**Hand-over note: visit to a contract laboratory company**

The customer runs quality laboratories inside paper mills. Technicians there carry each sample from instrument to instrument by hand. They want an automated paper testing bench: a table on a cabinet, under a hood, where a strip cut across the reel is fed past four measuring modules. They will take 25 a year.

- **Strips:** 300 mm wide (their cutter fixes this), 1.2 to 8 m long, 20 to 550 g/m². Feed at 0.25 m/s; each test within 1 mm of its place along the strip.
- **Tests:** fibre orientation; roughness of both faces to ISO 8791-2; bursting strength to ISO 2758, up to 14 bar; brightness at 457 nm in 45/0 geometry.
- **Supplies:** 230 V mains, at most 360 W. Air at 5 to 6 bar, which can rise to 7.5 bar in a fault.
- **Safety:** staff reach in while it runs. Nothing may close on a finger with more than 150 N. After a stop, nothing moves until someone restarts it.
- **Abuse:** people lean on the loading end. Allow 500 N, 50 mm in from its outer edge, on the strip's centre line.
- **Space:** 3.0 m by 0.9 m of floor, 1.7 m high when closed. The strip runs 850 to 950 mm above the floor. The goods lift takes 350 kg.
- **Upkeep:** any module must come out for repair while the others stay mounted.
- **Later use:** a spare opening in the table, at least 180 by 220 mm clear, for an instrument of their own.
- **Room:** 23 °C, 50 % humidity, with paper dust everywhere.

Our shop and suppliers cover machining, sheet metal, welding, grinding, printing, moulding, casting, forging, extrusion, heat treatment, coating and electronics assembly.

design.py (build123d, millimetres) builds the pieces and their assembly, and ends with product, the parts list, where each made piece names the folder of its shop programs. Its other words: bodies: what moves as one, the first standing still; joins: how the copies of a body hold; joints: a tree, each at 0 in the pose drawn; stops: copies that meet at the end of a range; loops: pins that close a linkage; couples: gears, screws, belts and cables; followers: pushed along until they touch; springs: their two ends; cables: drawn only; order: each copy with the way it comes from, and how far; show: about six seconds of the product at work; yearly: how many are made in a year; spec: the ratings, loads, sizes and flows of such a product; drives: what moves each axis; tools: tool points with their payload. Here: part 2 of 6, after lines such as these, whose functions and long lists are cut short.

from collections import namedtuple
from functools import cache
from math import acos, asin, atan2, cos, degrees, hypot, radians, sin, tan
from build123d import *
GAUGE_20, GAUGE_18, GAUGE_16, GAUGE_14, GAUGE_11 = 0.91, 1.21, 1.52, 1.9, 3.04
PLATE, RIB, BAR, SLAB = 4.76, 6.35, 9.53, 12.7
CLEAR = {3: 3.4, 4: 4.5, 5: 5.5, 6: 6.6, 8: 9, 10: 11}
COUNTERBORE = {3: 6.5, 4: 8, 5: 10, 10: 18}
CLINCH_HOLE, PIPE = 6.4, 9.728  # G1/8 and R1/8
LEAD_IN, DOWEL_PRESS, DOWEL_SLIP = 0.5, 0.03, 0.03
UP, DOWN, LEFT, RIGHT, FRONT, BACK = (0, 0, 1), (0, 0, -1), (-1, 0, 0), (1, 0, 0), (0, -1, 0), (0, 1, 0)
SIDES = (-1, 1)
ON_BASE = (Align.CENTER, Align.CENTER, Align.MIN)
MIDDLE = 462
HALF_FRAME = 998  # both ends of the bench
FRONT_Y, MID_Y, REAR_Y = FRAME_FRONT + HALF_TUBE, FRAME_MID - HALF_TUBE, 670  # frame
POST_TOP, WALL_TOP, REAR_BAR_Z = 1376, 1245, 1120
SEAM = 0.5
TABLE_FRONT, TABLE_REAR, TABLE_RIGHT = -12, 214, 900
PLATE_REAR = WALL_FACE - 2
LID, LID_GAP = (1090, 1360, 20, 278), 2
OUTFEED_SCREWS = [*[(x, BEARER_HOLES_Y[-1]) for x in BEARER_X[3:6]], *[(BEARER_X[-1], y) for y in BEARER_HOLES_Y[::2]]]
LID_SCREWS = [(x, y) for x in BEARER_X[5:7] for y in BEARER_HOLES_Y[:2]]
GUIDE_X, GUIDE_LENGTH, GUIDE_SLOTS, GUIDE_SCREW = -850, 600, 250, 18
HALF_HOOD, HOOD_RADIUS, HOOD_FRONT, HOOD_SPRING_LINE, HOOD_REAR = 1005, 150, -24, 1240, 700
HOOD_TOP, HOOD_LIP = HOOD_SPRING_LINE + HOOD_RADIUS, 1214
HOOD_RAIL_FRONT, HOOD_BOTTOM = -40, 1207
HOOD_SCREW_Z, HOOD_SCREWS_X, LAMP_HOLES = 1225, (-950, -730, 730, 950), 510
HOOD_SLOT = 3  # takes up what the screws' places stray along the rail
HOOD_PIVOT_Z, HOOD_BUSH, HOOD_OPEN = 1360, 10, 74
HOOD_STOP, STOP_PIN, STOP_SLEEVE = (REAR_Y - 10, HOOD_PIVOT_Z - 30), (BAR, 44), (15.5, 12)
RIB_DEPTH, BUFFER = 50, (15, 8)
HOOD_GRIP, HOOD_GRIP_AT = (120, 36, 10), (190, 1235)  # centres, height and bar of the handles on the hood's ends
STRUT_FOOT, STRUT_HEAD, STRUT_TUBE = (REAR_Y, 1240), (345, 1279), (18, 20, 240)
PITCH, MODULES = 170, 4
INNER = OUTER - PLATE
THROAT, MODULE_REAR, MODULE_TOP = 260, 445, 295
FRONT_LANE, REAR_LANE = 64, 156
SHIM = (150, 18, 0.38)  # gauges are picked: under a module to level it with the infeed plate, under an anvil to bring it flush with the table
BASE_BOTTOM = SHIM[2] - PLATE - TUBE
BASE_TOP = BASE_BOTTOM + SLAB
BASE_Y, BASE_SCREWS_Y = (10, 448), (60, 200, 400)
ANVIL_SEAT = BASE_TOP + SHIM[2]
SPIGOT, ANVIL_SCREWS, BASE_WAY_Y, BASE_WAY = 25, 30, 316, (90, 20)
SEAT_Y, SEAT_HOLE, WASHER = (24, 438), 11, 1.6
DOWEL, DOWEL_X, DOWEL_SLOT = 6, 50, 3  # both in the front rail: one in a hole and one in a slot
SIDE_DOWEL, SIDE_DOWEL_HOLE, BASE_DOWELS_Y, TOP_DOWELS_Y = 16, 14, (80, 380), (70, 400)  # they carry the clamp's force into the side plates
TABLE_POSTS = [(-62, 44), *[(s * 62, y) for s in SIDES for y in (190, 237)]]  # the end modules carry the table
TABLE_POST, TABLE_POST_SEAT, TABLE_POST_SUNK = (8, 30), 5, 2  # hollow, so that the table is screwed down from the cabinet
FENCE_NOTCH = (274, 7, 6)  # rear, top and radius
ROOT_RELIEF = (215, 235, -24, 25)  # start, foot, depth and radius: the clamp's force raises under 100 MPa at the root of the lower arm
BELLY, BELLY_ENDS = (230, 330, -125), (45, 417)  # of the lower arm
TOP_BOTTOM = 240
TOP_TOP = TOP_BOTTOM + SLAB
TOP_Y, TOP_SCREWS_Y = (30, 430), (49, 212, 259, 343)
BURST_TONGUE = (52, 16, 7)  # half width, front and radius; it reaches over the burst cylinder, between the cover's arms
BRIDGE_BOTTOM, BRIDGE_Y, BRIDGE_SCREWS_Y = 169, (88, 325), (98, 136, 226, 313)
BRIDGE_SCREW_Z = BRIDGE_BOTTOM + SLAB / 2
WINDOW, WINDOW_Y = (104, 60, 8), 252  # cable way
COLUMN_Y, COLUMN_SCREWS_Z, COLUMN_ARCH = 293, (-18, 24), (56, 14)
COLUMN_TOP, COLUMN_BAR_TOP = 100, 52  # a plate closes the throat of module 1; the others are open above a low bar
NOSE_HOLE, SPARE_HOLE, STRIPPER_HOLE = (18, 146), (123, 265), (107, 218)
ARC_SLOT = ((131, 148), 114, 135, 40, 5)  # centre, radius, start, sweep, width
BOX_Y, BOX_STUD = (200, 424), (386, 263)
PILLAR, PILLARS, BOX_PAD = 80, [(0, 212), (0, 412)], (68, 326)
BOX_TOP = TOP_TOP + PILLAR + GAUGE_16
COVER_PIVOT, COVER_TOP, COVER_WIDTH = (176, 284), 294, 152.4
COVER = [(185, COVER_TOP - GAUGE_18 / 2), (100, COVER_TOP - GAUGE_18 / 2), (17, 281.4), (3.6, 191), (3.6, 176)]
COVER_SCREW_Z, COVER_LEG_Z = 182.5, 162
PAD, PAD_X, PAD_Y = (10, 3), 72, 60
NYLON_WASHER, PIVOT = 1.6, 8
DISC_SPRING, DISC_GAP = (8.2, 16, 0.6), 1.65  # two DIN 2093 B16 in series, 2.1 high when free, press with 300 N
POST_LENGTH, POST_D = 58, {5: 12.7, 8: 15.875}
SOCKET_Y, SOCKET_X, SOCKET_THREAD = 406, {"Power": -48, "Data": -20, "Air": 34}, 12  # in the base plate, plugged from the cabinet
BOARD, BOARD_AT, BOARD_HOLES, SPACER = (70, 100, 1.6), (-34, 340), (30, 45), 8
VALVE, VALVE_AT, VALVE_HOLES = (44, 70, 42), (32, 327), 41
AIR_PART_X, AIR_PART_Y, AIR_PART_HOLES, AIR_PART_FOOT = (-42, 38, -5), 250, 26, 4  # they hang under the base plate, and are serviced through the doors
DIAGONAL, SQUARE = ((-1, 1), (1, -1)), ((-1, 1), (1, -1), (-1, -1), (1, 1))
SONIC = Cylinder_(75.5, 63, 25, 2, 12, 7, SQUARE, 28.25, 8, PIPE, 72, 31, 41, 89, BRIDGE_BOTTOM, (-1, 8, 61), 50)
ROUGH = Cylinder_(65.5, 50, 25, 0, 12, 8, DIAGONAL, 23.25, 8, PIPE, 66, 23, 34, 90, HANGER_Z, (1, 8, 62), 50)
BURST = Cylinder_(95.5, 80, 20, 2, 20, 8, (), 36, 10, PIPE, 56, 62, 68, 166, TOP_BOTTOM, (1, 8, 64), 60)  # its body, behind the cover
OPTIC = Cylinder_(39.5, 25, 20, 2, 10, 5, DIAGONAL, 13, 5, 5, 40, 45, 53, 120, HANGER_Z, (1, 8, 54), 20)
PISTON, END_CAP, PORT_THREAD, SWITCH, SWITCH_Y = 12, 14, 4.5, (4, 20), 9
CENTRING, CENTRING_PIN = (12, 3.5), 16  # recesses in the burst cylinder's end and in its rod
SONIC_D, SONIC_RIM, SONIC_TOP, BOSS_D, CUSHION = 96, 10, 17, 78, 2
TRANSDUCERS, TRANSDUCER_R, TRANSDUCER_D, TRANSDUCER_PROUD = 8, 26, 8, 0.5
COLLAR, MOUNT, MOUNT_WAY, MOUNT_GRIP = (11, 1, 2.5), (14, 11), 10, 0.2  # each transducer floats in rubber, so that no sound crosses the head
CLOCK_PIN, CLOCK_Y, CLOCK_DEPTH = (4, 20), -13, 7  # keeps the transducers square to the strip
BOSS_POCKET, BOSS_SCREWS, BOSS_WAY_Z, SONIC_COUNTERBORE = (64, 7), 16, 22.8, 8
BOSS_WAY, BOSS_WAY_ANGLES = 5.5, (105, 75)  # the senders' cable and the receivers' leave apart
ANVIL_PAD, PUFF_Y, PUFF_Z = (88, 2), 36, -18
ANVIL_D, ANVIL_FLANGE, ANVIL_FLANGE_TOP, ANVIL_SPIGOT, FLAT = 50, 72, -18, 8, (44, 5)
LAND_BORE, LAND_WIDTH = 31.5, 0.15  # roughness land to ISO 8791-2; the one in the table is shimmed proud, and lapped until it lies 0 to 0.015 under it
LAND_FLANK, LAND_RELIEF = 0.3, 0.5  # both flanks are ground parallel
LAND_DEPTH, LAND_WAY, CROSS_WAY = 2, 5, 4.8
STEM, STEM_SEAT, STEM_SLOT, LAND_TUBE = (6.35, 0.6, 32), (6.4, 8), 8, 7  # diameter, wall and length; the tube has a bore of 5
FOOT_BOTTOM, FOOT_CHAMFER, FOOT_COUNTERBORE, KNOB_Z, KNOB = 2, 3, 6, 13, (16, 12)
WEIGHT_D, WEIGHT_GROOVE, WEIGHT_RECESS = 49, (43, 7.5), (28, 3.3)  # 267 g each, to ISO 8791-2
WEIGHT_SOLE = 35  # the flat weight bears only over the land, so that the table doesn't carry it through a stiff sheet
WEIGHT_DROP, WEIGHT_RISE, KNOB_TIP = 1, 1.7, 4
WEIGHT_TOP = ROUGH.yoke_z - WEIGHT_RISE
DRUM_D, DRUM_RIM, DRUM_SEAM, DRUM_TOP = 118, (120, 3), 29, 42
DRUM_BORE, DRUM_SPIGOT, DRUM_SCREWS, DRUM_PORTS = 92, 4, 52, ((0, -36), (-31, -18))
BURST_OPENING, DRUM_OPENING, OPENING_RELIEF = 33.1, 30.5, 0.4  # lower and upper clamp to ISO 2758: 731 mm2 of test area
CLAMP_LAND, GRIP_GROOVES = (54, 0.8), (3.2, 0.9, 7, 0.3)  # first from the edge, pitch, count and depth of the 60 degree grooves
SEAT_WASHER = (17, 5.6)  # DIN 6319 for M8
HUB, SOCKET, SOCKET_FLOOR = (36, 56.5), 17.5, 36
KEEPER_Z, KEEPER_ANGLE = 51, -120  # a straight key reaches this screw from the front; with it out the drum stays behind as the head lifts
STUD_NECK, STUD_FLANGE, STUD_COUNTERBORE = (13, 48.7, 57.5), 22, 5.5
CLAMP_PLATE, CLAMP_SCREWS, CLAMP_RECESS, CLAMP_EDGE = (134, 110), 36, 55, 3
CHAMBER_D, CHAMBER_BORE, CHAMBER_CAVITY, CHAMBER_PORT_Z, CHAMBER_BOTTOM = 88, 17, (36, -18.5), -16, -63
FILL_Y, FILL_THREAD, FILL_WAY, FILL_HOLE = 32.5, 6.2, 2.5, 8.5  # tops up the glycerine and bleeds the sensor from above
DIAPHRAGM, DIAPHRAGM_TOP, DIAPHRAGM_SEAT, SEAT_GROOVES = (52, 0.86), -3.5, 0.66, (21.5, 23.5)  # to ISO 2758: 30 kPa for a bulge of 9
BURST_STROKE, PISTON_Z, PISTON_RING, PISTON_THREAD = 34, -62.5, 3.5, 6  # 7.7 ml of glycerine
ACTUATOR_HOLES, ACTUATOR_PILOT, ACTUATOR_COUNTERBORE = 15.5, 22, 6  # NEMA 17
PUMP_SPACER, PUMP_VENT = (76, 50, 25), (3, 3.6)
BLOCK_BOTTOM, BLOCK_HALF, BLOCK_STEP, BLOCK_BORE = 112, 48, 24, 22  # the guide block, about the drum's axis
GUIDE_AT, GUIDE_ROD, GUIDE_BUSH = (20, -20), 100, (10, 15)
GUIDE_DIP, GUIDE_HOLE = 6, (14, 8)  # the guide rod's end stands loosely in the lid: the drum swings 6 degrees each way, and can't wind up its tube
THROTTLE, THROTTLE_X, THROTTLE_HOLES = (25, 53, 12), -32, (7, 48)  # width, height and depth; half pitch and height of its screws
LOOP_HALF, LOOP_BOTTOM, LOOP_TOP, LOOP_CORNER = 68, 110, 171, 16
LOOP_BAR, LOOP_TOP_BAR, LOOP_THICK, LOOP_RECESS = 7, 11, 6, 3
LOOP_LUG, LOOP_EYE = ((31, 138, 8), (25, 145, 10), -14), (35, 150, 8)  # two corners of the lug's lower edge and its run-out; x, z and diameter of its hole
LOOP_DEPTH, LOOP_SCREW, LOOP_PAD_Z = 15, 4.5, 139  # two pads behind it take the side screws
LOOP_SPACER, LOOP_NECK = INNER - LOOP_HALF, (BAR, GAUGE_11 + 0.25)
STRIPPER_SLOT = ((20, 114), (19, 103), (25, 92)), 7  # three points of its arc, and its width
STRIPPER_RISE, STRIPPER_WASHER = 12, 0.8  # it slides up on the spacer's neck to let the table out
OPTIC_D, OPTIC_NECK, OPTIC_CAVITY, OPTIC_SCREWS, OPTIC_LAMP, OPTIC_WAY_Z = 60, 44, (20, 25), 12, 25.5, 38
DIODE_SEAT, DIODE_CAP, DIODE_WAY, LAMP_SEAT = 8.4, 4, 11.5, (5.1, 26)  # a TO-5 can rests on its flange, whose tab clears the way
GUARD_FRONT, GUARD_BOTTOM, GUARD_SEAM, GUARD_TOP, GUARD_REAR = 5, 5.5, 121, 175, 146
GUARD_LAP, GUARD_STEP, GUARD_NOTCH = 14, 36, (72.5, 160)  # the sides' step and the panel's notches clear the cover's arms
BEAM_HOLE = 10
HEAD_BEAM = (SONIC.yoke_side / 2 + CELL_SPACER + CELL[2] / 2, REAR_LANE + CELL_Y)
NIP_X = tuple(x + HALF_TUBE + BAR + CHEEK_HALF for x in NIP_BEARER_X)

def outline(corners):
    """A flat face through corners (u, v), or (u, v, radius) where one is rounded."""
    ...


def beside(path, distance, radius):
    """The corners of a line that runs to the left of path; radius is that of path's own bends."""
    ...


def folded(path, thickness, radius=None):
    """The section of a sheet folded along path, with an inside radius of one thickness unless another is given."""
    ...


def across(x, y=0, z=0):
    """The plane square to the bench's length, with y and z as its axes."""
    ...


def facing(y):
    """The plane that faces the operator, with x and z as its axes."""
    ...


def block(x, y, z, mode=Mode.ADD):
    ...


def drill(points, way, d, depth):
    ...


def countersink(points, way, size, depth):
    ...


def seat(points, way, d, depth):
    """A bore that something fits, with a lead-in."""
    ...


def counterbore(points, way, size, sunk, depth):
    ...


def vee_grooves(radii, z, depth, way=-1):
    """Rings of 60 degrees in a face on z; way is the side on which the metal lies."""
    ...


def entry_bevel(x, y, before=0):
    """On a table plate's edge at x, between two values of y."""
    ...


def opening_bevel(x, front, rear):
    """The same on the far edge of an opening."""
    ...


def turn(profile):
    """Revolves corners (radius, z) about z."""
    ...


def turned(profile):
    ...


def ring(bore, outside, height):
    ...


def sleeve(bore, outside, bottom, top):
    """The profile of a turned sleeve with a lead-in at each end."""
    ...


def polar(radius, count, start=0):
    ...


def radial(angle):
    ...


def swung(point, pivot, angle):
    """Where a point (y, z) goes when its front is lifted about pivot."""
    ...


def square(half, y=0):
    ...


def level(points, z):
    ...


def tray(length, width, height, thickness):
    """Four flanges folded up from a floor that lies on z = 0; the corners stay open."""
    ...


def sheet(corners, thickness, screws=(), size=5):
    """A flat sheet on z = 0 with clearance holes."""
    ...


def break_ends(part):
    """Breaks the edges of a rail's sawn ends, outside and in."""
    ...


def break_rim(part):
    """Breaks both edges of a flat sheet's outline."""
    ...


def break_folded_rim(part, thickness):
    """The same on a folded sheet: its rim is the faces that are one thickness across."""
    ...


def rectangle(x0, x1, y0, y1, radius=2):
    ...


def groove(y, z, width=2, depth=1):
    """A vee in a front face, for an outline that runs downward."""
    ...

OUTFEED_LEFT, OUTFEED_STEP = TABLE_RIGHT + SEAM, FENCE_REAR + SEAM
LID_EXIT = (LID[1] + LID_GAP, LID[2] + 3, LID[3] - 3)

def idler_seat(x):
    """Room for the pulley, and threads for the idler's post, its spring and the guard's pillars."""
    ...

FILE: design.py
def make_outfeed_plate():
    right, bay = MIDDLE + HALF_FRAME, PITCH * MODULES + SEAM
    with BuildPart() as part:
        sheet([(OUTFEED_LEFT, TABLE_FRONT), (right, TABLE_FRONT, 2), (right, PLATE_REAR, 2), (bay, PLATE_REAR), (bay, OUTFEED_STEP), (OUTFEED_LEFT, OUTFEED_STEP)], PLATE)
        break_rim(part)
        extrude(outline(rectangle(LID[0] - LID_GAP, LID[1] + LID_GAP, LID[2] - LID_GAP, LID[3] + LID_GAP, 6 + LID_GAP)), amount=PLATE, dir=UP, mode=Mode.SUBTRACT)
        idler_seat(NIP_X[1])
        entry_bevel(OUTFEED_LEFT, (TABLE_FRONT, OUTFEED_STEP))
        opening_bevel(*LID_EXIT)
        countersink(level(OUTFEED_SCREWS, PLATE), DOWN, 4, PLATE)
    return part.part


def make_bay_lid():
    with BuildPart() as part:
        sheet(rectangle(*LID, 6), PLATE)
        break_rim(part)
        entry_bevel(LID[0], LID[2:])
        countersink(level(LID_SCREWS, PLATE), DOWN, 4, PLATE)
    return part.part


def make_strip_guide(deburred=True):
    half = GAUGE_16 / 2
    with BuildPart() as part:
        extrude(across(0) * folded([(half, 16), (half, half), (2 * GUIDE_SCREW, half)], GAUGE_16), amount=GUIDE_LENGTH / 2, both=True)
        if deburred:
            break_folded_rim(part, GAUGE_16)
        with BuildSketch():
            with Locations([(s * GUIDE_SLOTS, GUIDE_SCREW + 3) for s in SIDES]):
                SlotOverall(20, CLEAR[5], rotation=90)
        extrude(amount=GAUGE_16, mode=Mode.SUBTRACT)
    return part.part


# ---- Hood

HOOD_SCREWS = (*HOOD_SCREWS_X, -LAMP_HOLES, LAMP_HOLES)
HOOD_GRIP_SCREWS = [(HOOD_GRIP_AT[0] + s * HOOD_GRIP[0] / 2, HOOD_GRIP_AT[1]) for s in SIDES]
HOOD_INSIDE_Y, HOOD_INSIDE_Z, HOOD_INSIDE_R = HOOD_FRONT + GAUGE_14, HOOD_TOP - GAUGE_14, HOOD_RADIUS - GAUGE_14
HOOD_RAIL = [(HOOD_FRONT, HOOD_SPRING_LINE), (HOOD_RAIL_FRONT + 1, HOOD_SPRING_LINE), (HOOD_RAIL_FRONT, HOOD_SPRING_LINE - 1),
             *groove(HOOD_RAIL_FRONT, HOOD_LIP, 3, 1.5), (HOOD_RAIL_FRONT, HOOD_BOTTOM + 1), (HOOD_RAIL_FRONT + 1, HOOD_BOTTOM), (HOOD_FRONT, HOOD_BOTTOM)]
HOOD_RAIL_VOID = rectangle(HOOD_RAIL_FRONT + 3.5, HOOD_FRONT - 4, HOOD_BOTTOM + 3, HOOD_SPRING_LINE - 3, 1.5)


def make_hood_skin(deburred=True):
    """One round hole places the rail; the other screws pass through slots."""
    y, z = HOOD_FRONT + GAUGE_14 / 2, HOOD_TOP - GAUGE_14 / 2
    with BuildPart() as part:
        extrude(across(0) * folded([(y, HOOD_LIP), (y, z), (HOOD_REAR, z)], GAUGE_14, HOOD_INSIDE_R), amount=HALF_HOOD, both=True)
        if deburred:
            break_folded_rim(part, GAUGE_14)
        drill([(HOOD_SCREWS[-1], HOOD_FRONT, HOOD_SCREW_Z)], BACK, CLEAR[4], GAUGE_14)
        with BuildSketch(facing(HOOD_INSIDE_Y)):
            with Locations([(x, HOOD_SCREW_Z) for x in HOOD_SCREWS[:-1]]):
                SlotCenterToCenter(HOOD_SLOT, CLEAR[4])
        extrude(amount=GAUGE_14, mode=Mode.SUBTRACT)
    return part.part


def make_hood_rib():
    under, rest = HOOD_INSIDE_Z - RIB_DEPTH, WALL_TOP + BUFFER[1]
    heel = swung(HOOD_STOP, (REAR_Y, HOOD_PIVOT_Z), -HOOD_OPEN)[1] + STOP_SLEEVE[0] / 2
    with BuildPart() as part:
        sheet([(HOOD_INSIDE_Y, HOOD_SPRING_LINE - 4), (HOOD_INSIDE_Y + RIB_DEPTH, HOOD_SPRING_LINE - 4), (HOOD_INSIDE_Y + RIB_DEPTH, under, HOOD_INSIDE_R - RIB_DEPTH),
               (STRUT_HEAD[0] - 45, under, 20), (STRUT_HEAD[0] - 15, STRUT_HEAD[1] - 15, 10), (MID_Y - 15, rest), (MID_Y + 15, rest, 4), (MID_Y + 15, under, 20),
               (REAR_Y - 45, under, 10), (REAR_Y - 25, heel, 10), (HOOD_REAR, heel, 2), (HOOD_REAR, HOOD_INSIDE_Z), (HOOD_INSIDE_Y, HOOD_INSIDE_Z, HOOD_INSIDE_R)], RIB)
        drill([(REAR_Y, HOOD_PIVOT_Z, 0)], UP, HOOD_BUSH, RIB)
        drill([(*STRUT_HEAD, 0)], UP, 6, RIB)
    return part.part


def make_hood_end():
    with BuildPart() as part:
        sheet([(HOOD_INSIDE_Y, HOOD_BOTTOM), (HOOD_REAR, HOOD_BOTTOM, 10), (HOOD_REAR, HOOD_INSIDE_Z), (HOOD_INSIDE_Y, HOOD_INSIDE_Z, HOOD_INSIDE_R)], GAUGE_14, HOOD_GRIP_SCREWS)
        break_rim(part)
        drill([(*STRUT_HEAD, 0)], UP, 16, GAUGE_14)  # way for the gas spring's pin
    return part.part


def make_hood_rail():
    with BuildPart() as part:
        with BuildSketch(across(0)):
            add(outline(HOOD_RAIL))
            add(outline(HOOD_RAIL_VOID), mode=Mode.SUBTRACT)
        extrude(amount=HALF_HOOD, both=True)
        break_ends(part)
        drill([(x, HOOD_FRONT, HOOD_SCREW_Z) for x in HOOD_SCREWS], FRONT, 4, 5)
    return part.part


# ---- Module frame

BASE_SIDE_SCREWS = [(y, BASE_BOTTOM + SLAB / 2) for y in BASE_SCREWS_Y]
TOP_SIDE_SCREWS = [(y, TOP_BOTTOM + SLAB / 2) for y in TOP_SCREWS_Y]
BASE_DOWELS, TOP_DOWELS = [(y, BASE_BOTTOM + SLAB / 2) for y in BASE_DOWELS_Y], [(y, TOP_BOTTOM + SLAB / 2) for y in TOP_DOWELS_Y]
BRIDGE_SIDE_SCREWS = [(y, BRIDGE_SCREW_Z) for y in BRIDGE_SCREWS_Y]
COLUMN_SIDE_SCREWS = [(COLUMN_Y, z) for z in COLUMN_SCREWS_Z]
BOARD_SCREWS = [(BOARD_AT[0] + i * BOARD_HOLES[0], BOARD_AT[1] + j * BOARD_HOLES[1]) for i, j in SQUARE]
VALVE_SCREWS = [(VALVE_AT[0] - 16, VALVE_AT[1] + VALVE_HOLES), (VALVE_AT[0] + 16, VALVE_AT[1] + VALVE_HOLES)]
AIR_PART_SCREWS = [(x, AIR_PART_Y + s * AIR_PART_HOLES) for x in AIR_PART_X for s in SIDES]
SIDE_HOLES = [*BASE_SIDE_SCREWS, *TOP_SIDE_SCREWS, *BRIDGE_SIDE_SCREWS, *COLUMN_SIDE_SCREWS, NOSE_HOLE, BOX_STUD, COVER_PIVOT]
EDGE_THREAD, STUD_SLOT, LEAD_WAY = 13, 10.5, 16


def side_plate():
    """Of each pair of dowels, the front one stands in a hole and the rear one in a slot."""
    heel, (belly_front, belly_rear, belly) = BASE_BOTTOM + SEAM, BELLY
    (centre, radius, start, sweep, width), (notch, notch_top, notch_radius) = ARC_SLOT, FENCE_NOTCH
    relief_start, relief_foot, relief, relief_radius = ROOT_RELIEF
    holes, slots = zip(BASE_DOWELS, TOP_DOWELS)
    sheet([(BASE_Y[0], heel, 2), (BELLY_ENDS[0], heel, 6), (belly_front, belly, 60), (belly_rear, belly, 40), (BELLY_ENDS[1], heel, 6), (MODULE_REAR, heel, 2),
           (MODULE_REAR, MODULE_TOP, 3), (355, MODULE_TOP), (187, 279, 3), (187, MODULE_TOP, 3), (100, MODULE_TOP), (13, 283, 3),
           (-6, 178, 170), (2, 132, 10), (40, 132, 10), (55, 138, 10), (142, 138, 3), (142, 114, 3), (THROAT, 114, 8),
           (THROAT, notch_top, 1), (notch, notch_top, notch_radius), (notch, relief, relief_radius), (relief_foot, relief, 20), (relief_start, -PLATE, 10), (BASE_Y[0], -PLATE, 2)],
          PLATE, SIDE_HOLES)
    drill(level(holes, 0), UP, DOWEL + DOWEL_SLIP, PLATE)
    with BuildSketch() as cuts:
        with Locations(slots):
            SlotCenterToCenter(DOWEL_SLOT, DOWEL + DOWEL_SLIP)
        with BuildLine(mode=Mode.PRIVATE) as arc:
            CenterArc(centre, radius, start, sweep)
        SlotArc(arc.edges()[0], width)
    extrude(cuts.sketch, amount=PLATE, mode=Mode.SUBTRACT)


def make_side_plate():
    with BuildPart() as part:
        side_plate()
        break_rim(part)
        drill([(*SPARE_HOLE, 0)], UP, CLEAR[3], PLATE)
        drill([(*STRIPPER_HOLE, 0)], UP, 4, PLATE)
    return part.part


def make_right_side_plate():
    """Its screws lie flush, 3.25 from the button heads of the next module."""
    with BuildPart() as part:
        side_plate()
        break_rim(part)
        countersink(level(SIDE_HOLES, PLATE), DOWN, 5, PLATE)
    return part.part


def cross_plate(span, screws, dowels=()):
    """A plate that lies between the side plates, tapped M5 in both edges."""
    block((-INNER, INNER), span, (0, SLAB))
    for s in SIDES:
        drill([(s * INNER, y, SLAB / 2) for y in screws], (-s, 0, 0), 5, EDGE_THREAD)
        if dowels:
            seat([(s * INNER, y, SLAB / 2) for y in dowels], (-s, 0, 0), DOWEL - DOWEL_PRESS, SIDE_DOWEL_HOLE)


def cable_window():
    half, deep, radius = WINDOW[0] / 2, WINDOW[1] / 2, WINDOW[2]
    extrude(outline(rectangle(-half, half, WINDOW_Y - deep, WINDOW_Y + deep, radius)), amount=SLAB, dir=UP, mode=Mode.SUBTRACT)


def make_base_plate():
    lanes = (FRONT_LANE, REAR_LANE)
    with BuildPart() as part:
        cross_plate(BASE_Y, BASE_SCREWS_Y, BASE_DOWELS_Y)
        seat([(0, y, SLAB) for y in lanes], DOWN, SPIGOT, SLAB)
        drill([(s * ANVIL_SCREWS, y, SLAB) for y in lanes for s in SIDES], DOWN, CLEAR[5], SLAB)
        drill([(0, y, SLAB) for y in SEAT_Y], DOWN, 8, SLAB)
        seat([(-DOWEL_X, SEAT_Y[0], 0)], UP, DOWEL + DOWEL_SLIP, SLAB)
        with BuildSketch():
            with Locations((DOWEL_X, SEAT_Y[0])):
                SlotCenterToCenter(DOWEL_SLOT, DOWEL + DOWEL_SLIP)
            with Locations((0, BASE_WAY_Y)):
                SlotOverall(*BASE_WAY)
        extrude(amount=SLAB, mode=Mode.SUBTRACT)
        counterbore(level(TABLE_POSTS, 0), UP, 4, TABLE_POST_SUNK, SLAB)
        drill(level(TABLE_POSTS, SLAB), DOWN, TABLE_POST[0], TABLE_POST_SEAT)
        drill(level(AIR_PART_SCREWS, SLAB), DOWN, 4, SLAB)
        drill([(*HEAD_BEAM, SLAB)], DOWN, BEAM_HOLE, SLAB)
        drill([(x, SOCKET_Y, SLAB) for x in SOCKET_X.values()], DOWN, SOCKET_THREAD, SLAB)
    return part.part


def top_plate():
    cross_plate(TOP_Y, TOP_SCREWS_Y, TOP_DOWELS_Y)
    cable_window()
    drill(level(BOARD_SCREWS, SLAB), DOWN, 3, SLAB)
    drill(level(VALVE_SCREWS + PILLARS, SLAB), DOWN, 4, SLAB)
    seat([(x, SOCKET_Y, SLAB) for x in SOCKET_X.values()], DOWN, LEAD_WAY, SLAB)


def make_top_plate():
    with BuildPart() as part:
        top_plate()
        drill(level(square(ROUGH.mount, FRONT_LANE) + square(ROUGH.mount, REAR_LANE), SLAB), DOWN, CLEAR[ROUGH.thread], SLAB)
        drill(level(square(OPTIC.mount, REAR_LANE), SLAB), DOWN, CLEAR[OPTIC.thread], SLAB)
    return part.part


def make_burst_top_plate():
    (half, front, radius), root = BURST_TONGUE, TOP_Y[0]
    with BuildPart() as part:
        top_plate()
        sheet([(-INNER, root), (-half, root, radius), (-half, front, 5), (half, front, 5), (half, root, radius), (INNER, root), (0, FRONT_LANE)], SLAB)
        drill(level(square(BURST.mount, FRONT_LANE), SLAB), DOWN, CLEAR[BURST.thread], SLAB)
        seat([(0, FRONT_LANE, SLAB)], DOWN, CENTRING[0] - DOWEL_PRESS, SLAB)
    return part.part


def make_bridge():
    with BuildPart() as part:
        cross_plate(BRIDGE_Y, BRIDGE_SCREWS_Y)
        cable_window()
        drill(level(square(SONIC.mount, REAR_LANE), SLAB), DOWN, CLEAR[SONIC.thread], SLAB)
    return part.part


def column(height):
    half, top = COLUMN_ARCH
    with BuildPart() as part:
        cross_plate((BASE_TOP, height), COLUMN_SCREWS_Z)
        extrude(outline([(-half, BASE_TOP), (half, BASE_TOP), (half, top, 8), (-half, top, 8)]), amount=SLAB, dir=UP, mode=Mode.SUBTRACT)
    return part.part


def make_column_plate():
    return column(COLUMN_TOP)


def make_column_bar():
    return column(COLUMN_BAR_TOP)


HANGER_POST, OPTIC_POST = (sleeve(CLEAR[c.thread], POST_D[c.thread], 0, POST_LENGTH) for c in (ROUGH, OPTIC))


def make_hanger_post():
    return turned(HANGER_POST)


def make_optic_post():
    return turned(OPTIC_POST)


def make_board_box():
    """Lies on its lid; turned over about y in the module."""
    middle, height = sum(BOX_Y) / 2, BOX_TOP - TOP_TOP - SEAM
    with BuildPart() as part:
        tray(2 * (INNER - SEAM), BOX_Y[1] - BOX_Y[0], height, GAUGE_16)
        drill([(x, y - middle, 0) for x, y in PILLARS], UP, CLEAR[4], GAUGE_16)
        with BuildSketch(across(0, BOX_STUD[0] - middle, height)):
            SlotCenterToCenter(2 * (BOX_STUD[1] - TOP_TOP), STUD_SLOT, rotation=90)  # drops over the studs
        extrude(amount=INNER, both=True, mode=Mode.SUBTRACT)
        with BuildSketch():
            with GridLocations(1, 14, 1, 6):
                SlotOverall(90, 4)  # vents
        extrude(amount=GAUGE_16, mode=Mode.SUBTRACT)
    return part.part


def make_controller_board():
    with BuildPart() as part:
        with BuildSketch():
            Rectangle(*BOARD[:2])
            with GridLocations(2 * BOARD_HOLES[0], 2 * BOARD_HOLES[1], 2, 2):
                Circle(1.6, mode=Mode.SUBTRACT)
        extrude(amount=BOARD[2])
    return part.part


# ---- Covers

COVER_FACE = COVER[-1][0] - GAUGE_18 / 2
SHOULDER = NYLON_WASHER + GAUGE_14 + DISC_GAP
PIVOT_NUT = [(0, 0), (PIVOT / 2 - 0.3, 0), (PIVOT / 2, 0.3), (PIVOT / 2, SHOULDER), (8 - LEAD_IN, SHOULDER), (8, SHOULDER + LEAD_IN),
             (8, SHOULDER + 5 - LEAD_IN), (8 - LEAD_IN, SHOULDER + 5), (0, SHOULDER + 5)]
PIVOT_NUT_FLATS = (13, 3.5)


def make_cover_skin(deburred=True):
    with BuildPart() as part:
        extrude(across(0) * folded(COVER, GAUGE_18), amount=COVER_WIDTH / 2, both=True)
        if deburred:
            break_folded_rim(part, GAUGE_18)
        drill([(0, COVER_FACE, COVER_SCREW_Z)], BACK, CLEAR[3], GAUGE_18)
    return part.part


def make_cover_arm():
    inside, rest = beside(COVER, GAUGE_18 / 2, 1.5 * GAUGE_18), TOP_TOP + PAD[1]
    with BuildPart() as part:
        sheet([*inside[:-1], (inside[-1][0], COVER_LEG_Z, 3), (16, COVER_LEG_Z, 3), (TOP_Y[0] - 3, rest, 3), (PAD_Y + 15, rest, 10), (COVER[0][0], COVER_PIVOT[1] - 10, 6)], GAUGE_14)
        drill([(*COVER_PIVOT, 0)], UP, PIVOT + 0.25, GAUGE_14)
    return part.part


def make_pivot_nut():
    with BuildPart() as part:
        turn(PIVOT_NUT)
        drill([(0, 0, 0)], UP, 5, SHOULDER + 5)
        for s in SIDES:
            block((s * PIVOT_NUT_FLATS[0] / 2, s * 9), (-9, 9), (SHOULDER + 5 - PIVOT_NUT_FLATS[1], SHOULDER + 5), Mode.SUBTRACT)
    return part.part


# ---- Module 1: ultrasonic head

def anvil_foot(radius, end=ANVIL_SEAT - ANVIL_SPIGOT):
    """The spigot and seat that all anvils share, from the axis outward."""
    r = SPIGOT / 2 - 0.025
    return [(0, end), (r - LEAD_IN, end), (r, end + LEAD_IN), (r, ANVIL_SEAT), (radius - LEAD_IN, ANVIL_SEAT), (radius, ANVIL_SEAT + LEAD_IN)]


def anvil_threads(depth):
    drill([(s * ANVIL_SCREWS, 0, ANVIL_SEAT) for s in SIDES], UP, 5, depth)


def make_anvil_shim():
    with BuildPart() as part:
        with BuildSketch():
            Circle(ANVIL_FLANGE / 2)
            Circle(SPIGOT / 2 + SEAM, mode=Mode.SUBTRACT)
            with GridLocations(2 * ANVIL_SCREWS, 1, 2, 1):
                Circle(CLEAR[5] / 2, mode=Mode.SUBTRACT)
        extrude(amount=SHIM[2])
    return part.part


SONIC_ANVIL = [*anvil_foot(SONIC_D / 2), (SONIC_D / 2, -1), (SONIC_D / 2 - 1, 0), (ANVIL_PAD[0] / 2 + 0.2, 0), (ANVIL_PAD[0] / 2 + 0.2, -ANVIL_PAD[1]), (0, -ANVIL_PAD[1])]
SONIC_SCREW_Z = TRANSDUCER_PROUD + SONIC_COUNTERBORE
SONIC_HEAD = [(CLEAR[5] / 2, SONIC_SCREW_Z), (COUNTERBORE[5] / 2, SONIC_SCREW_Z), (COUNTERBORE[5] / 2, TRANSDUCER_PROUD), (SONIC_D / 2 - 1, TRANSDUCER_PROUD),
              (SONIC_D / 2, TRANSDUCER_PROUD + 1), (SONIC_D / 2, SONIC_RIM), (BOSS_D / 2 + 1, SONIC_TOP), (CLEAR[5] / 2, SONIC_TOP)]
BOSS_BOTTOM = SONIC_TOP + CUSHION
BOSS_FLOOR = BOSS_BOTTOM + BOSS_POCKET[1]
HEAD_BOSS = [(CLEAR[5] / 2, BOSS_FLOOR), (BOSS_POCKET[0] / 2, BOSS_FLOOR), *sleeve(BOSS_POCKET[0], BOSS_D, BOSS_BOTTOM, SONIC.yoke_z)[:-1], (CLEAR[5] / 2, SONIC.yoke_z)]


def make_sonic_anvil():
    with BuildPart() as part:
        turn(SONIC_ANVIL)
        anvil_threads(10)
        drill([(0, SONIC_D / 2, PUFF_Z)], FRONT, 5, 6)
        drill([(0, SONIC_D / 2, PUFF_Z)], FRONT, 4.2, SONIC_D / 2 - PUFF_Y + 2)
        drill([(0, PUFF_Y, -ANVIL_PAD[1])], DOWN, 3, -PUFF_Z - ANVIL_PAD[1])
    return part.part


def make_anvil_pad():
    with BuildPart() as part:
        with BuildSketch():
            Circle(ANVIL_PAD[0] / 2)
            with Locations((0, PUFF_Y)):
                Circle(2, mode=Mode.SUBTRACT)
        extrude(amount=ANVIL_PAD[1])
    return part.part


def make_sonic_head():
    with BuildPart() as part:
        turn(SONIC_HEAD)
        drill(level(polar(TRANSDUCER_R, TRANSDUCERS), SONIC_TOP), DOWN, MOUNT_WAY, SONIC_TOP)
        drill(level(polar(TRANSDUCER_R, TRANSDUCERS), 0), UP, MOUNT[0], COLLAR[2] + MOUNT[1])
        seat([(0, CLOCK_Y, SONIC_TOP)], DOWN, CLOCK_PIN[0] - DOWEL_PRESS, SONIC_TOP)
    return part.part


def make_head_cushion():
    return ring(BOSS_POCKET[0], BOSS_D - 3, CUSHION)

def make_head_boss():
    with BuildPart() as part:
        turn(HEAD_BOSS)
        drill([(s * BOSS_SCREWS, 0, SONIC.yoke_z) for s in SIDES], DOWN, CLEAR[5], SONIC.yoke_z - BOSS_FLOOR)
        drill([(0, CLOCK_Y, SONIC.yoke_z)], DOWN, CLOCK_PIN[0] + 0.2, SONIC.yoke_z - BOSS_FLOOR)
        for way in map(radial, BOSS_WAY_ANGLES):
            drill([way * BOSS_D / 2 + (0, 0, BOSS_WAY_Z)], -way, BOSS_WAY, 9)
    return part.part


# ---- Module 2: roughness heads

ANVIL_BODY = [*anvil_foot(ANVIL_FLANGE / 2), (ANVIL_FLANGE / 2, ANVIL_FLANGE_TOP - LEAD_IN), (ANVIL_FLANGE / 2 - LEAD_IN, ANVIL_FLANGE_TOP), (ANVIL_D / 2, ANVIL_FLANGE_TOP)]
ANVIL_END, ANVIL_DIODE_Z = ANVIL_SEAT - ANVIL_SPIGOT, -FLAT[1] - DIODE_CAP - SEAM
FLAT_ANVIL = [*ANVIL_BODY, (ANVIL_D / 2, -1), (ANVIL_D / 2 - 1, 0), (FLAT[0] / 2 + 0.1, 0), (FLAT[0] / 2 + 0.1, -FLAT[1]), (0, -FLAT[1])]
LAND_R, LAND_OUT = LAND_BORE / 2, LAND_BORE / 2 + LAND_WIDTH
LAND = [(0, LAND_DEPTH), (LAND_R, LAND_DEPTH), (LAND_R, 0), (LAND_OUT, 0), (LAND_OUT, LAND_FLANK), (LAND_OUT + 1, LAND_RELIEF)]
LAND_ANVIL = [*ANVIL_BODY, (ANVIL_D / 2, -LAND_RELIEF - 1), (ANVIL_D / 2 - 1, -LAND_RELIEF), *[(r, -z) for r, z in LAND[::-1]]]
GROOVE_TOP = KNOB_Z + KNOB_TIP / 2 + WEIGHT_DROP
GROOVE_BOTTOM = GROOVE_TOP - WEIGHT_GROOVE[1]
STEM_X, STEM_Z = WEIGHT_GROOVE[0] / 2 - STEM_SEAT[1], (GROOVE_BOTTOM + GROOVE_TOP) / 2
STEM_SLOT_TOP = STEM_Z + STEM[0] / 2 + WEIGHT_RISE + SEAM
STEM_POINT = STEM_SEAT[0] / 2 / tan(radians(59))  # of the drill
WEIGHT_SIDE = [(WEIGHT_D / 2, GROOVE_BOTTOM), (WEIGHT_GROOVE[0] / 2, GROOVE_BOTTOM), (WEIGHT_GROOVE[0] / 2, GROOVE_TOP), (WEIGHT_D / 2, GROOVE_TOP),
               (WEIGHT_D / 2, WEIGHT_TOP - LEAD_IN), (WEIGHT_D / 2 - LEAD_IN, WEIGHT_TOP)]
RECESS_R, RECESS_Z = WEIGHT_RECESS[0] / 2, WEIGHT_TOP - WEIGHT_RECESS[1]
FLAT_WEIGHT = [(0, 0), (WEIGHT_SOLE / 2, 0), (WEIGHT_SOLE / 2 + LAND_RELIEF, LAND_RELIEF), (WEIGHT_D / 2 - LEAD_IN, LAND_RELIEF), (WEIGHT_D / 2, LAND_RELIEF + LEAD_IN),
               *WEIGHT_SIDE, (RECESS_R, WEIGHT_TOP), (RECESS_R, RECESS_Z), (0, RECESS_Z)]
LAND_WEIGHT = [*LAND, (WEIGHT_D / 2 - LEAD_IN, LAND_RELIEF), (WEIGHT_D / 2, LAND_RELIEF + LEAD_IN), *WEIGHT_SIDE, (0, WEIGHT_TOP)]
FOOT_SCREWS = [(s * ROUGH.mount, s * ROUGH.mount) for s in SIDES]


def chamfered(side, corner):
    h = side / 2
    return [(h, corner - h), (h, h - corner), (h - corner, h), (corner - h, h), (-h, h - corner), (-h, corner - h), (corner - h, -h), (h - corner, -h)]


def make_flat_anvil():
    with BuildPart() as part:
        turn(FLAT_ANVIL)
        anvil_threads(ANVIL_FLANGE_TOP - ANVIL_SEAT)
        drill([(0, 0, ANVIL_END)], UP, DIODE_SEAT, -ANVIL_END)
        drill([(0, 0, ANVIL_END)], UP, DIODE_WAY, ANVIL_DIODE_Z - ANVIL_END)
    return part.part


def make_land_anvil():
    with BuildPart() as part:
        turn(LAND_ANVIL)
        anvil_threads(ANVIL_FLANGE_TOP - ANVIL_SEAT)
        drill([(0, 0, ANVIL_END)], UP, LAND_WAY, -ANVIL_END)
        drill([(0, 0, ANVIL_END)], UP, *STEM_SEAT)
    return part.part


def make_flat_weight():
    return turned(FLAT_WEIGHT)


def make_land_weight():
    with BuildPart() as part:
        turn(LAND_WEIGHT)
        drill([(0, 0, 0)], UP, LAND_WAY, STEM_Z + LAND_WAY / 2 + SEAM)
        drill([(WEIGHT_D / 2, 0, STEM_Z)], LEFT, CROSS_WAY, WEIGHT_D / 2)
        drill([(WEIGHT_D / 2, 0, STEM_Z)], LEFT, STEM_SEAT[0], WEIGHT_D / 2 - STEM_X)
        with Locations(Plane((STEM_X, 0, STEM_Z), z_dir=LEFT)):
            Cone(STEM_SEAT[0] / 2, 0, STEM_POINT, align=ON_BASE, mode=Mode.SUBTRACT)
    return part.part


def make_air_stem():
    d, wall, length = STEM
    return ring(d - 2 * wall, d, length)


def make_foot():
    height = ROUGH.yoke_z - FOOT_BOTTOM
    with BuildPart() as part:
        extrude(Plane.XY.offset(FOOT_BOTTOM) * outline(chamfered(ROUGH.yoke_side, FOOT_CHAMFER)), amount=height, dir=UP)
        seat([(0, 0, FOOT_BOTTOM)], UP, WEIGHT_D + 0.1, height)
        counterbore(level(FOOT_SCREWS, FOOT_BOTTOM), UP, 5, FOOT_COUNTERBORE, height)
        drill([(0, -ROUGH.yoke_side / 2, KNOB_Z)], BACK, 6, 10)
        block((0, ROUGH.yoke_side), (-STEM_SLOT / 2, STEM_SLOT / 2), (0, STEM_SLOT_TOP), Mode.SUBTRACT)  # the weight's stem drops out of it
    return part.part


# ---- Module 3: burst tester

DRUM_R = DRUM_OPENING / 2
DRUM = [(DRUM_R + OPENING_RELIEF, 0), (CLAMP_LAND[0] / 2 - CLAMP_LAND[1], 0), (CLAMP_LAND[0] / 2, CLAMP_LAND[1]), (DRUM_RIM[0] / 2 - LEAD_IN, CLAMP_LAND[1]),
        (DRUM_RIM[0] / 2, CLAMP_LAND[1] + LEAD_IN), (DRUM_RIM[0] / 2, DRUM_RIM[1]), (DRUM_D / 2, DRUM_RIM[1] + 1),
        (DRUM_D / 2, DRUM_SEAM - LEAD_IN), (DRUM_D / 2 - LEAD_IN, DRUM_SEAM), (DRUM_BORE / 2 + LEAD_IN, DRUM_SEAM), (DRUM_BORE / 2, DRUM_SEAM - LEAD_IN),
        (DRUM_BORE / 2, 8), (DRUM_R + 5, 8), (DRUM_R, 3), (DRUM_R, OPENING_RELIEF)]
DRUM_GROOVES, PLATE_GROOVES = ([d / 2 + GRIP_GROOVES[0] + k * GRIP_GROOVES[1] for k in range(GRIP_GROOVES[2])] for d in (DRUM_OPENING, BURST_OPENING))
LID_BOTTOM, LID_SPIGOT_R, HUB_R = DRUM_SEAM - DRUM_SPIGOT, DRUM_BORE / 2 - 0.02, HUB[0] / 2
DRUM_LID = [(0, LID_BOTTOM), (LID_SPIGOT_R - LEAD_IN, LID_BOTTOM), (LID_SPIGOT_R, LID_BOTTOM + LEAD_IN), (LID_SPIGOT_R, DRUM_SEAM),
            (DRUM_D / 2 - LEAD_IN, DRUM_SEAM), (DRUM_D / 2, DRUM_SEAM + LEAD_IN), (DRUM_D / 2, DRUM_TOP - 1), (DRUM_D / 2 - 1, DRUM_TOP), (HUB_R, DRUM_TOP),
            (HUB_R, HUB[1] - 1), (HUB_R - 1, HUB[1]), (SOCKET / 2 + 1, HUB[1]), (SOCKET / 2, HUB[1] - 1), (SOCKET / 2, SOCKET_FLOOR), (0, SOCKET_FLOOR)]
STUD_BOTTOM, STUD_TOP = SOCKET_FLOOR + SEAT_WASHER[1], BURST.yoke_top + CENTRING[1] - SEAM
STUD_R, NECK_R, STUD_PILOT_R = SOCKET / 2 - 0.05, STUD_NECK[0] / 2, CENTRING[0] / 2 - 0.01
DRUM_STUD = [(COUNTERBORE[5] / 2, STUD_BOTTOM), (STUD_R - LEAD_IN, STUD_BOTTOM), (STUD_R, STUD_BOTTOM + LEAD_IN), (STUD_R, STUD_NECK[1]), (NECK_R, STUD_NECK[1]),
             (NECK_R, STUD_NECK[2]), (STUD_FLANGE / 2, STUD_NECK[2]), (STUD_FLANGE / 2, BURST.yoke_z - LEAD_IN), (STUD_FLANGE / 2 - LEAD_IN, BURST.yoke_z), (STUD_PILOT_R, BURST.yoke_z),
             (STUD_PILOT_R, STUD_TOP - LEAD_IN), (STUD_PILOT_R - LEAD_IN, STUD_TOP), (CLEAR[5] / 2, STUD_TOP), (CLEAR[5] / 2, STUD_BOTTOM + STUD_COUNTERBORE),
             (COUNTERBORE[5] / 2, STUD_BOTTOM + STUD_COUNTERBORE)]
LID_COUNTERBORE = 4.5
DIAPHRAGM_Z, RIM_R, SEAT_R = DIAPHRAGM_TOP - DIAPHRAGM_SEAT, CLAMP_RECESS / 2 - 0.025, DIAPHRAGM[0] / 2 + 0.1
RIM_TOP = DIAPHRAGM_TOP - 0.1  # the rim only centres the clamp plate, which seats on the face outside it
CHAMBER = [(CHAMBER_BORE / 2, CHAMBER_BOTTOM + 1), (CHAMBER_BORE / 2 + 0.4, CHAMBER_BOTTOM), *anvil_foot(CHAMBER_D / 2, CHAMBER_BOTTOM)[1:],
           (CHAMBER_D / 2, -PLATE - LEAD_IN), (CHAMBER_D / 2 - LEAD_IN, -PLATE), (RIM_R, -PLATE), (RIM_R, RIM_TOP - 0.3), (RIM_R - 0.3, RIM_TOP), (SEAT_R, RIM_TOP), (SEAT_R, DIAPHRAGM_Z),
           (CHAMBER_CAVITY[0] / 2 + LEAD_IN, DIAPHRAGM_Z), (CHAMBER_CAVITY[0] / 2, DIAPHRAGM_Z - LEAD_IN), (CHAMBER_CAVITY[0] / 2, CHAMBER_CAVITY[1]), (CHAMBER_BORE / 2, CHAMBER_CAVITY[1])]
PISTON_R, RING_GROOVE = CHAMBER_BORE / 2 - 0.08, (14.5, 2.15)  # for an O-ring 14 x 1.5
BURST_PISTON = [*sleeve(0, 2 * PISTON_R, 0, PISTON)[:3], (PISTON_R, PISTON_RING - RING_GROOVE[1] / 2), (RING_GROOVE[0] / 2, PISTON_RING - RING_GROOVE[1] / 2),
                (RING_GROOVE[0] / 2, PISTON_RING + RING_GROOVE[1] / 2), (PISTON_R, PISTON_RING + RING_GROOVE[1] / 2), *sleeve(0, 2 * PISTON_R, 0, PISTON)[3:]]
PUMP_PILOT, PUMP_STEP = ACTUATOR_PILOT + 0.05, 2
LOOP_SLEEVE = [*sleeve(CLEAR[5], LOOP_NECK[0], 0, LOOP_SPACER)[:3], (LOOP_NECK[0] / 2, LOOP_NECK[1]), (POST_D[5] / 2, LOOP_NECK[1]), *sleeve(CLEAR[5], POST_D[5], 0, LOOP_SPACER)[3:]]
LOOP_EDGE, LOOP_ROOT = 2, 4
LOOP_INSIDE, LOOP_SILL, LOOP_HEAD = LOOP_HALF - LOOP_BAR, LOOP_BOTTOM + LOOP_BAR, LOOP_TOP - LOOP_TOP_BAR
LOOP_OUTSIDE = [(-LOOP_HALF, LOOP_BOTTOM, LOOP_CORNER), (LOOP_HALF, LOOP_BOTTOM, LOOP_CORNER), (LOOP_HALF, LOOP_TOP, 3), (-LOOP_HALF, LOOP_TOP, 3)]
LOOP_WINDOW = [(-LOOP_INSIDE, LOOP_HEAD, LOOP_ROOT), *[(s * LOOP_INSIDE, LOOP_SILL, LOOP_CORNER - LOOP_BAR) for s in SIDES], (LOOP_INSIDE, LOOP_HEAD, LOOP_ROOT)]
LOOP_OPENING = [*LOOP_WINDOW[:-1], (LOOP_INSIDE, LOOP_LUG[0][1], LOOP_ROOT), *LOOP_LUG[:2], (LOOP_LUG[2], LOOP_HEAD, 20)]
BLOCK_SCREWS = [(s * BURST.mount, BURST.mount) for s in SIDES]
THROTTLE_SCREWS = [(s * THROTTLE_HOLES[0], THROTTLE_HOLES[1]) for s in SIDES]


def make_drum():
    with BuildPart() as part:
        turn(DRUM)
        vee_grooves(DRUM_GROOVES, 0, GRIP_GROOVES[3], 1)
        drill(level(polar(DRUM_SCREWS, 4, 45), DRUM_SEAM), DOWN, 4, 9)
    return part.part


def make_drum_lid():
    with BuildPart() as part:
        turn(DRUM_LID)
        counterbore(level(polar(DRUM_SCREWS, 4, 45), DRUM_TOP), DOWN, 4, LID_COUNTERBORE, DRUM_TOP - DRUM_SEAM)
        drill(level(DRUM_PORTS, DRUM_TOP), DOWN, 4.2, DRUM_TOP - LID_BOTTOM)
        drill(level(DRUM_PORTS, DRUM_TOP), DOWN, 5, 6)
        drill([radial(KEEPER_ANGLE) * HUB_R + (0, 0, KEEPER_Z)], -radial(KEEPER_ANGLE), 6, HUB_R - SOCKET / 2 + 1)
        drill([(*GUIDE_AT, DRUM_TOP)], DOWN, *GUIDE_HOLE)
    return part.part


def make_drum_stud():
    return turned(DRUM_STUD)


def make_guide_block():
    """Hangs under the burst cylinder. It floats on its two screws, which are tightened with the guide rod in its bush."""
    half, rear = BURST.yoke_side / 2, BLOCK_HALF
    with BuildPart() as part:
        plan = outline([(-rear, -half, 3), (half, -half, 4), (half, BLOCK_STEP, 9), (rear, BLOCK_STEP, 4), (rear, rear, 4), (-rear, rear, 4)])
        extrude(Plane.XY.offset(BLOCK_BOTTOM) * plan, amount=BURST.bottom - BLOCK_BOTTOM, dir=UP)
        drill([(0, 0, BLOCK_BOTTOM)], UP, BLOCK_BORE, BURST.bottom - BLOCK_BOTTOM)
        seat([(*GUIDE_AT, BLOCK_BOTTOM)], UP, GUIDE_BUSH[0], BURST.bottom - BLOCK_BOTTOM)
        counterbore(level(BLOCK_SCREWS, BLOCK_BOTTOM), UP, BURST.thread, BURST.bottom - SLAB - BLOCK_BOTTOM, BURST.bottom - BLOCK_BOTTOM)
        drill([(THROTTLE_X + x, -half, BLOCK_BOTTOM + z) for x, z in THROTTLE_SCREWS], BACK, 3, 10)
    return part.part


def make_yoke():
    """Clamped between the drum's stud and the piston rod; the guide rod is pressed into it."""
    thickness = BURST.yoke_top - BURST.yoke_z
    with BuildPart() as part:
        with BuildSketch():
            RectangleRounded(BURST.yoke_side, BURST.yoke_side, 4)
        extrude(amount=thickness)
        seat([(0, 0, thickness)], DOWN, CENTRING[0] + DOWEL_SLIP, thickness)
        seat([(*GUIDE_AT, thickness)], DOWN, BURST.guide - DOWEL_PRESS, thickness)
    return part.part


def make_burst_chamber():
    port = [(0, CHAMBER_D / 2, CHAMBER_PORT_Z)]
    with BuildPart() as part:
        turn(CHAMBER)
        vee_grooves(SEAT_GROOVES, DIAPHRAGM_Z, GRIP_GROOVES[3])
        anvil_threads(10)
        drill(level(polar(CLAMP_SCREWS, 4, 45), -PLATE), DOWN, 4, 9)
        drill(port, FRONT, PIPE, 8)
        drill(port, FRONT, 3, (CHAMBER_D - CHAMBER_CAVITY[0]) / 2 + 1)
        drill([(0, FILL_Y, -PLATE)], DOWN, 4, FILL_THREAD)
        drill([(0, FILL_Y, -PLATE)], DOWN, FILL_WAY, -PLATE - CHAMBER_PORT_Z)
    return part.part


def make_diaphragm():
    with BuildPart() as part:
        Cylinder(DIAPHRAGM[0] / 2, DIAPHRAGM[1], align=ON_BASE)
    return part.part


def make_clamp_plate():
    recess = PLATE + DIAPHRAGM_TOP
    with BuildPart() as part:
        with BuildSketch():
            RectangleRounded(*CLAMP_PLATE, 2)
        extrude(amount=PLATE)
        chamfer(part.edges().group_by(Axis.Z)[-1], LEAD_IN)
        drill([(0, 0, 0)], UP, CLAMP_RECESS, recess)
        drill([(0, 0, 0)], UP, BURST_OPENING, PLATE)
        lower = part.edges().filter_by(GeomType.CIRCLE).filter_by(lambda edge: abs(2 * edge.radius - BURST_OPENING) < 0.01).sort_by(Axis.Z)[0]
        fillet(lower, CLAMP_EDGE)  # the diaphragm rolls over it
        vee_grooves(PLATE_GROOVES, PLATE, GRIP_GROOVES[3])
        countersink(level(polar(CLAMP_SCREWS, 4, 45), PLATE), DOWN, 4, PLATE)
        drill([(0, FILL_Y, PLATE)], DOWN, FILL_HOLE, PLATE)
    return part.part


def make_burst_piston():
    with BuildPart() as part:
        turn(BURST_PISTON)
        drill([(0, 0, 0)], UP, 4, PISTON_THREAD)
    return part.part


def make_pump_spacer():
    """Centres the actuator on the chamber's spigot."""
    length, width, height = PUMP_SPACER
    with BuildPart() as part:
        with BuildSketch():
            RectangleRounded(length, width, 4)
        extrude(amount=height)
        drill([(0, 0, 0)], UP, PUMP_PILOT, height)
        seat([(0, 0, height)], DOWN, SPIGOT, height - PUMP_STEP)
        counterbore(level(square(ACTUATOR_HOLES), height), DOWN, 3, ACTUATOR_COUNTERBORE, height)
        drill([(s * ANVIL_SCREWS, 0, height) for s in SIDES], DOWN, CLEAR[5], height)
        drill([(0, 0, PUMP_VENT[1])], BACK, PUMP_VENT[0], width)
    return part.part


def make_loop_frame():
    """Ties the noses of the side plates, and is the grip of the heaviest module; the eye in its lug takes a hook."""
    with BuildPart() as part:
        sheet(LOOP_OUTSIDE, LOOP_DEPTH)
        extrude(outline(LOOP_OPENING), amount=LOOP_DEPTH, dir=UP, mode=Mode.SUBTRACT)
        extrude(Plane.XY.offset(LOOP_DEPTH) * outline(LOOP_WINDOW), amount=LOOP_RECESS, dir=DOWN, mode=Mode.SUBTRACT)
        fillet(part.edges().group_by(Axis.Z)[-1], LOOP_EDGE)
        block((-LOOP_HALF, LOOP_HALF), (LOOP_BOTTOM, LOOP_PAD_Z), (0, LOOP_DEPTH - LOOP_THICK), Mode.SUBTRACT)
        block((-LOOP_INSIDE, LOOP_INSIDE), (LOOP_PAD_Z, LOOP_TOP), (0, LOOP_DEPTH - LOOP_THICK), Mode.SUBTRACT)
        drill([(*LOOP_EYE[:2], LOOP_DEPTH)], DOWN, LOOP_EYE[2], LOOP_THICK)
        drill([(-LOOP_HALF, NOSE_HOLE[1], LOOP_SCREW)], RIGHT, 5, 2 * LOOP_HALF)
    return part.part


def make_loop_spacer():
    return turned(LOOP_SLEEVE)


def make_stripper():
    """Its two legs keep the sheet down as the drum lifts; a puff through the drum lays the torn flaps flat."""
    toe, (arc, slot) = GUARD_BOTTOM + SEAM, STRIPPER_SLOT
    front_leg = [(2, 156, 3), (2, 88, 5), (17, 86, 3), (21, 68, 45), (0, 26, 28), (15, toe, 3), (48, toe, 2), (34, 32, 45), (45, 66, 20), (37, 80, 15), (38, 124, 4.5)]
    rear_leg = [(48, 124, 4.5), (48, 92, 14), (80, 87, 10), (77, 34, 40), (94, toe, 3), (118, toe, 8), (121, 58, 20), (102, 69, 20), (89, 95, 12), (65, 101, 12), (65, 140, 5)]
    hanger = [(108, 140, 5), (116, 185, 20), (116, 226, 5), (98, 226, 5), (80, 185, 20), (45, 156, 5)]
    with BuildPart() as part:
        sheet(front_leg + rear_leg + hanger, GAUGE_11)
        with BuildSketch() as cuts:
            with BuildLine(mode=Mode.PRIVATE) as bow:
                ThreePointArc(*arc)
            SlotArc(bow.edges()[0], slot)
            for (y, z), width in ((NOSE_HOLE, LOOP_NECK[0] + 0.25), (STRIPPER_HOLE, CLEAR[4])):
                with Locations((y, z - STRIPPER_RISE / 2)):
                    SlotCenterToCenter(STRIPPER_RISE, width, rotation=90)
        extrude(cuts.sketch, amount=GAUGE_11, dir=UP, mode=Mode.SUBTRACT)
    return part.part


# ---- Module 4: brightness head in its guard, in the rear lane, which the burst tester leaves whole

HEAD_DIODE_Z = OPTIC_CAVITY[1] + DIODE_CAP
OPTIC_HEAD = [(OPTIC_CAVITY[0] / 2, 0), (OPTIC_D / 2 - 1, 0), (OPTIC_D / 2, 1), (OPTIC_D / 2, 2 * OPTIC_LAMP - OPTIC_D / 2), (OPTIC_NECK / 2, 2 * OPTIC_LAMP - OPTIC_NECK / 2),
              (OPTIC_NECK / 2, OPTIC.yoke_z - LEAD_IN), (OPTIC_NECK / 2 - LEAD_IN, OPTIC.yoke_z), (DIODE_WAY / 2, OPTIC.yoke_z), (DIODE_WAY / 2, HEAD_DIODE_Z),
              (DIODE_SEAT / 2, HEAD_DIODE_Z), (DIODE_SEAT / 2, OPTIC_CAVITY[1]), (OPTIC_CAVITY[0] / 2, OPTIC_CAVITY[1])]
OPTIC_HOLES = [(s * OPTIC_SCREWS, s * OPTIC_SCREWS) for s in SIDES]
OPTIC_COUNTERBORE = 6


def make_optic_head():  # 45/0 geometry
    with BuildPart() as part:
        turn(OPTIC_HEAD)
        counterbore(level(OPTIC_HOLES, 0), UP, 4, OPTIC_COUNTERBORE, OPTIC.yoke_z)
        for s in SIDES:
            drill([(s * OPTIC_LAMP, 0, OPTIC_LAMP)], (-s, 0, -1), *LAMP_SEAT)
        drill([(0, OPTIC_NECK / 2, OPTIC_WAY_Z)], FRONT, 4, OPTIC_NECK / 2 - 2)
    return part.part


def make_guard():
    t, half, top = GAUGE_18, GAUGE_18 / 2, BRIDGE_SCREW_Z + 15
    side, face = INNER - half, GUARD_FRONT + half
    with BuildPart() as part:
        extrude(Plane.XY.offset(GUARD_BOTTOM) * folded([(-side, GUARD_REAR), (-side, face), (side, face), (side, GUARD_REAR)], t), amount=top - GUARD_BOTTOM, dir=UP)
        block((-INNER, INNER), (GUARD_FRONT, GUARD_STEP), (GUARD_SEAM + GUARD_LAP, top), Mode.SUBTRACT)
        drill([(INNER, y, z) for y, z in BRIDGE_SIDE_SCREWS[:2]], LEFT, CLINCH_HOLE, t)
        with BuildSketch(across(-INNER, GUARD_REAR, BRIDGE_SCREW_Z)):
            SlotCenterToCenter(2 * (GUARD_REAR - BRIDGE_SCREWS_Y[0]), STUD_SLOT)  # slides over two studs on the side that module 3 hides
        extrude(amount=t, mode=Mode.SUBTRACT)
    return part.part
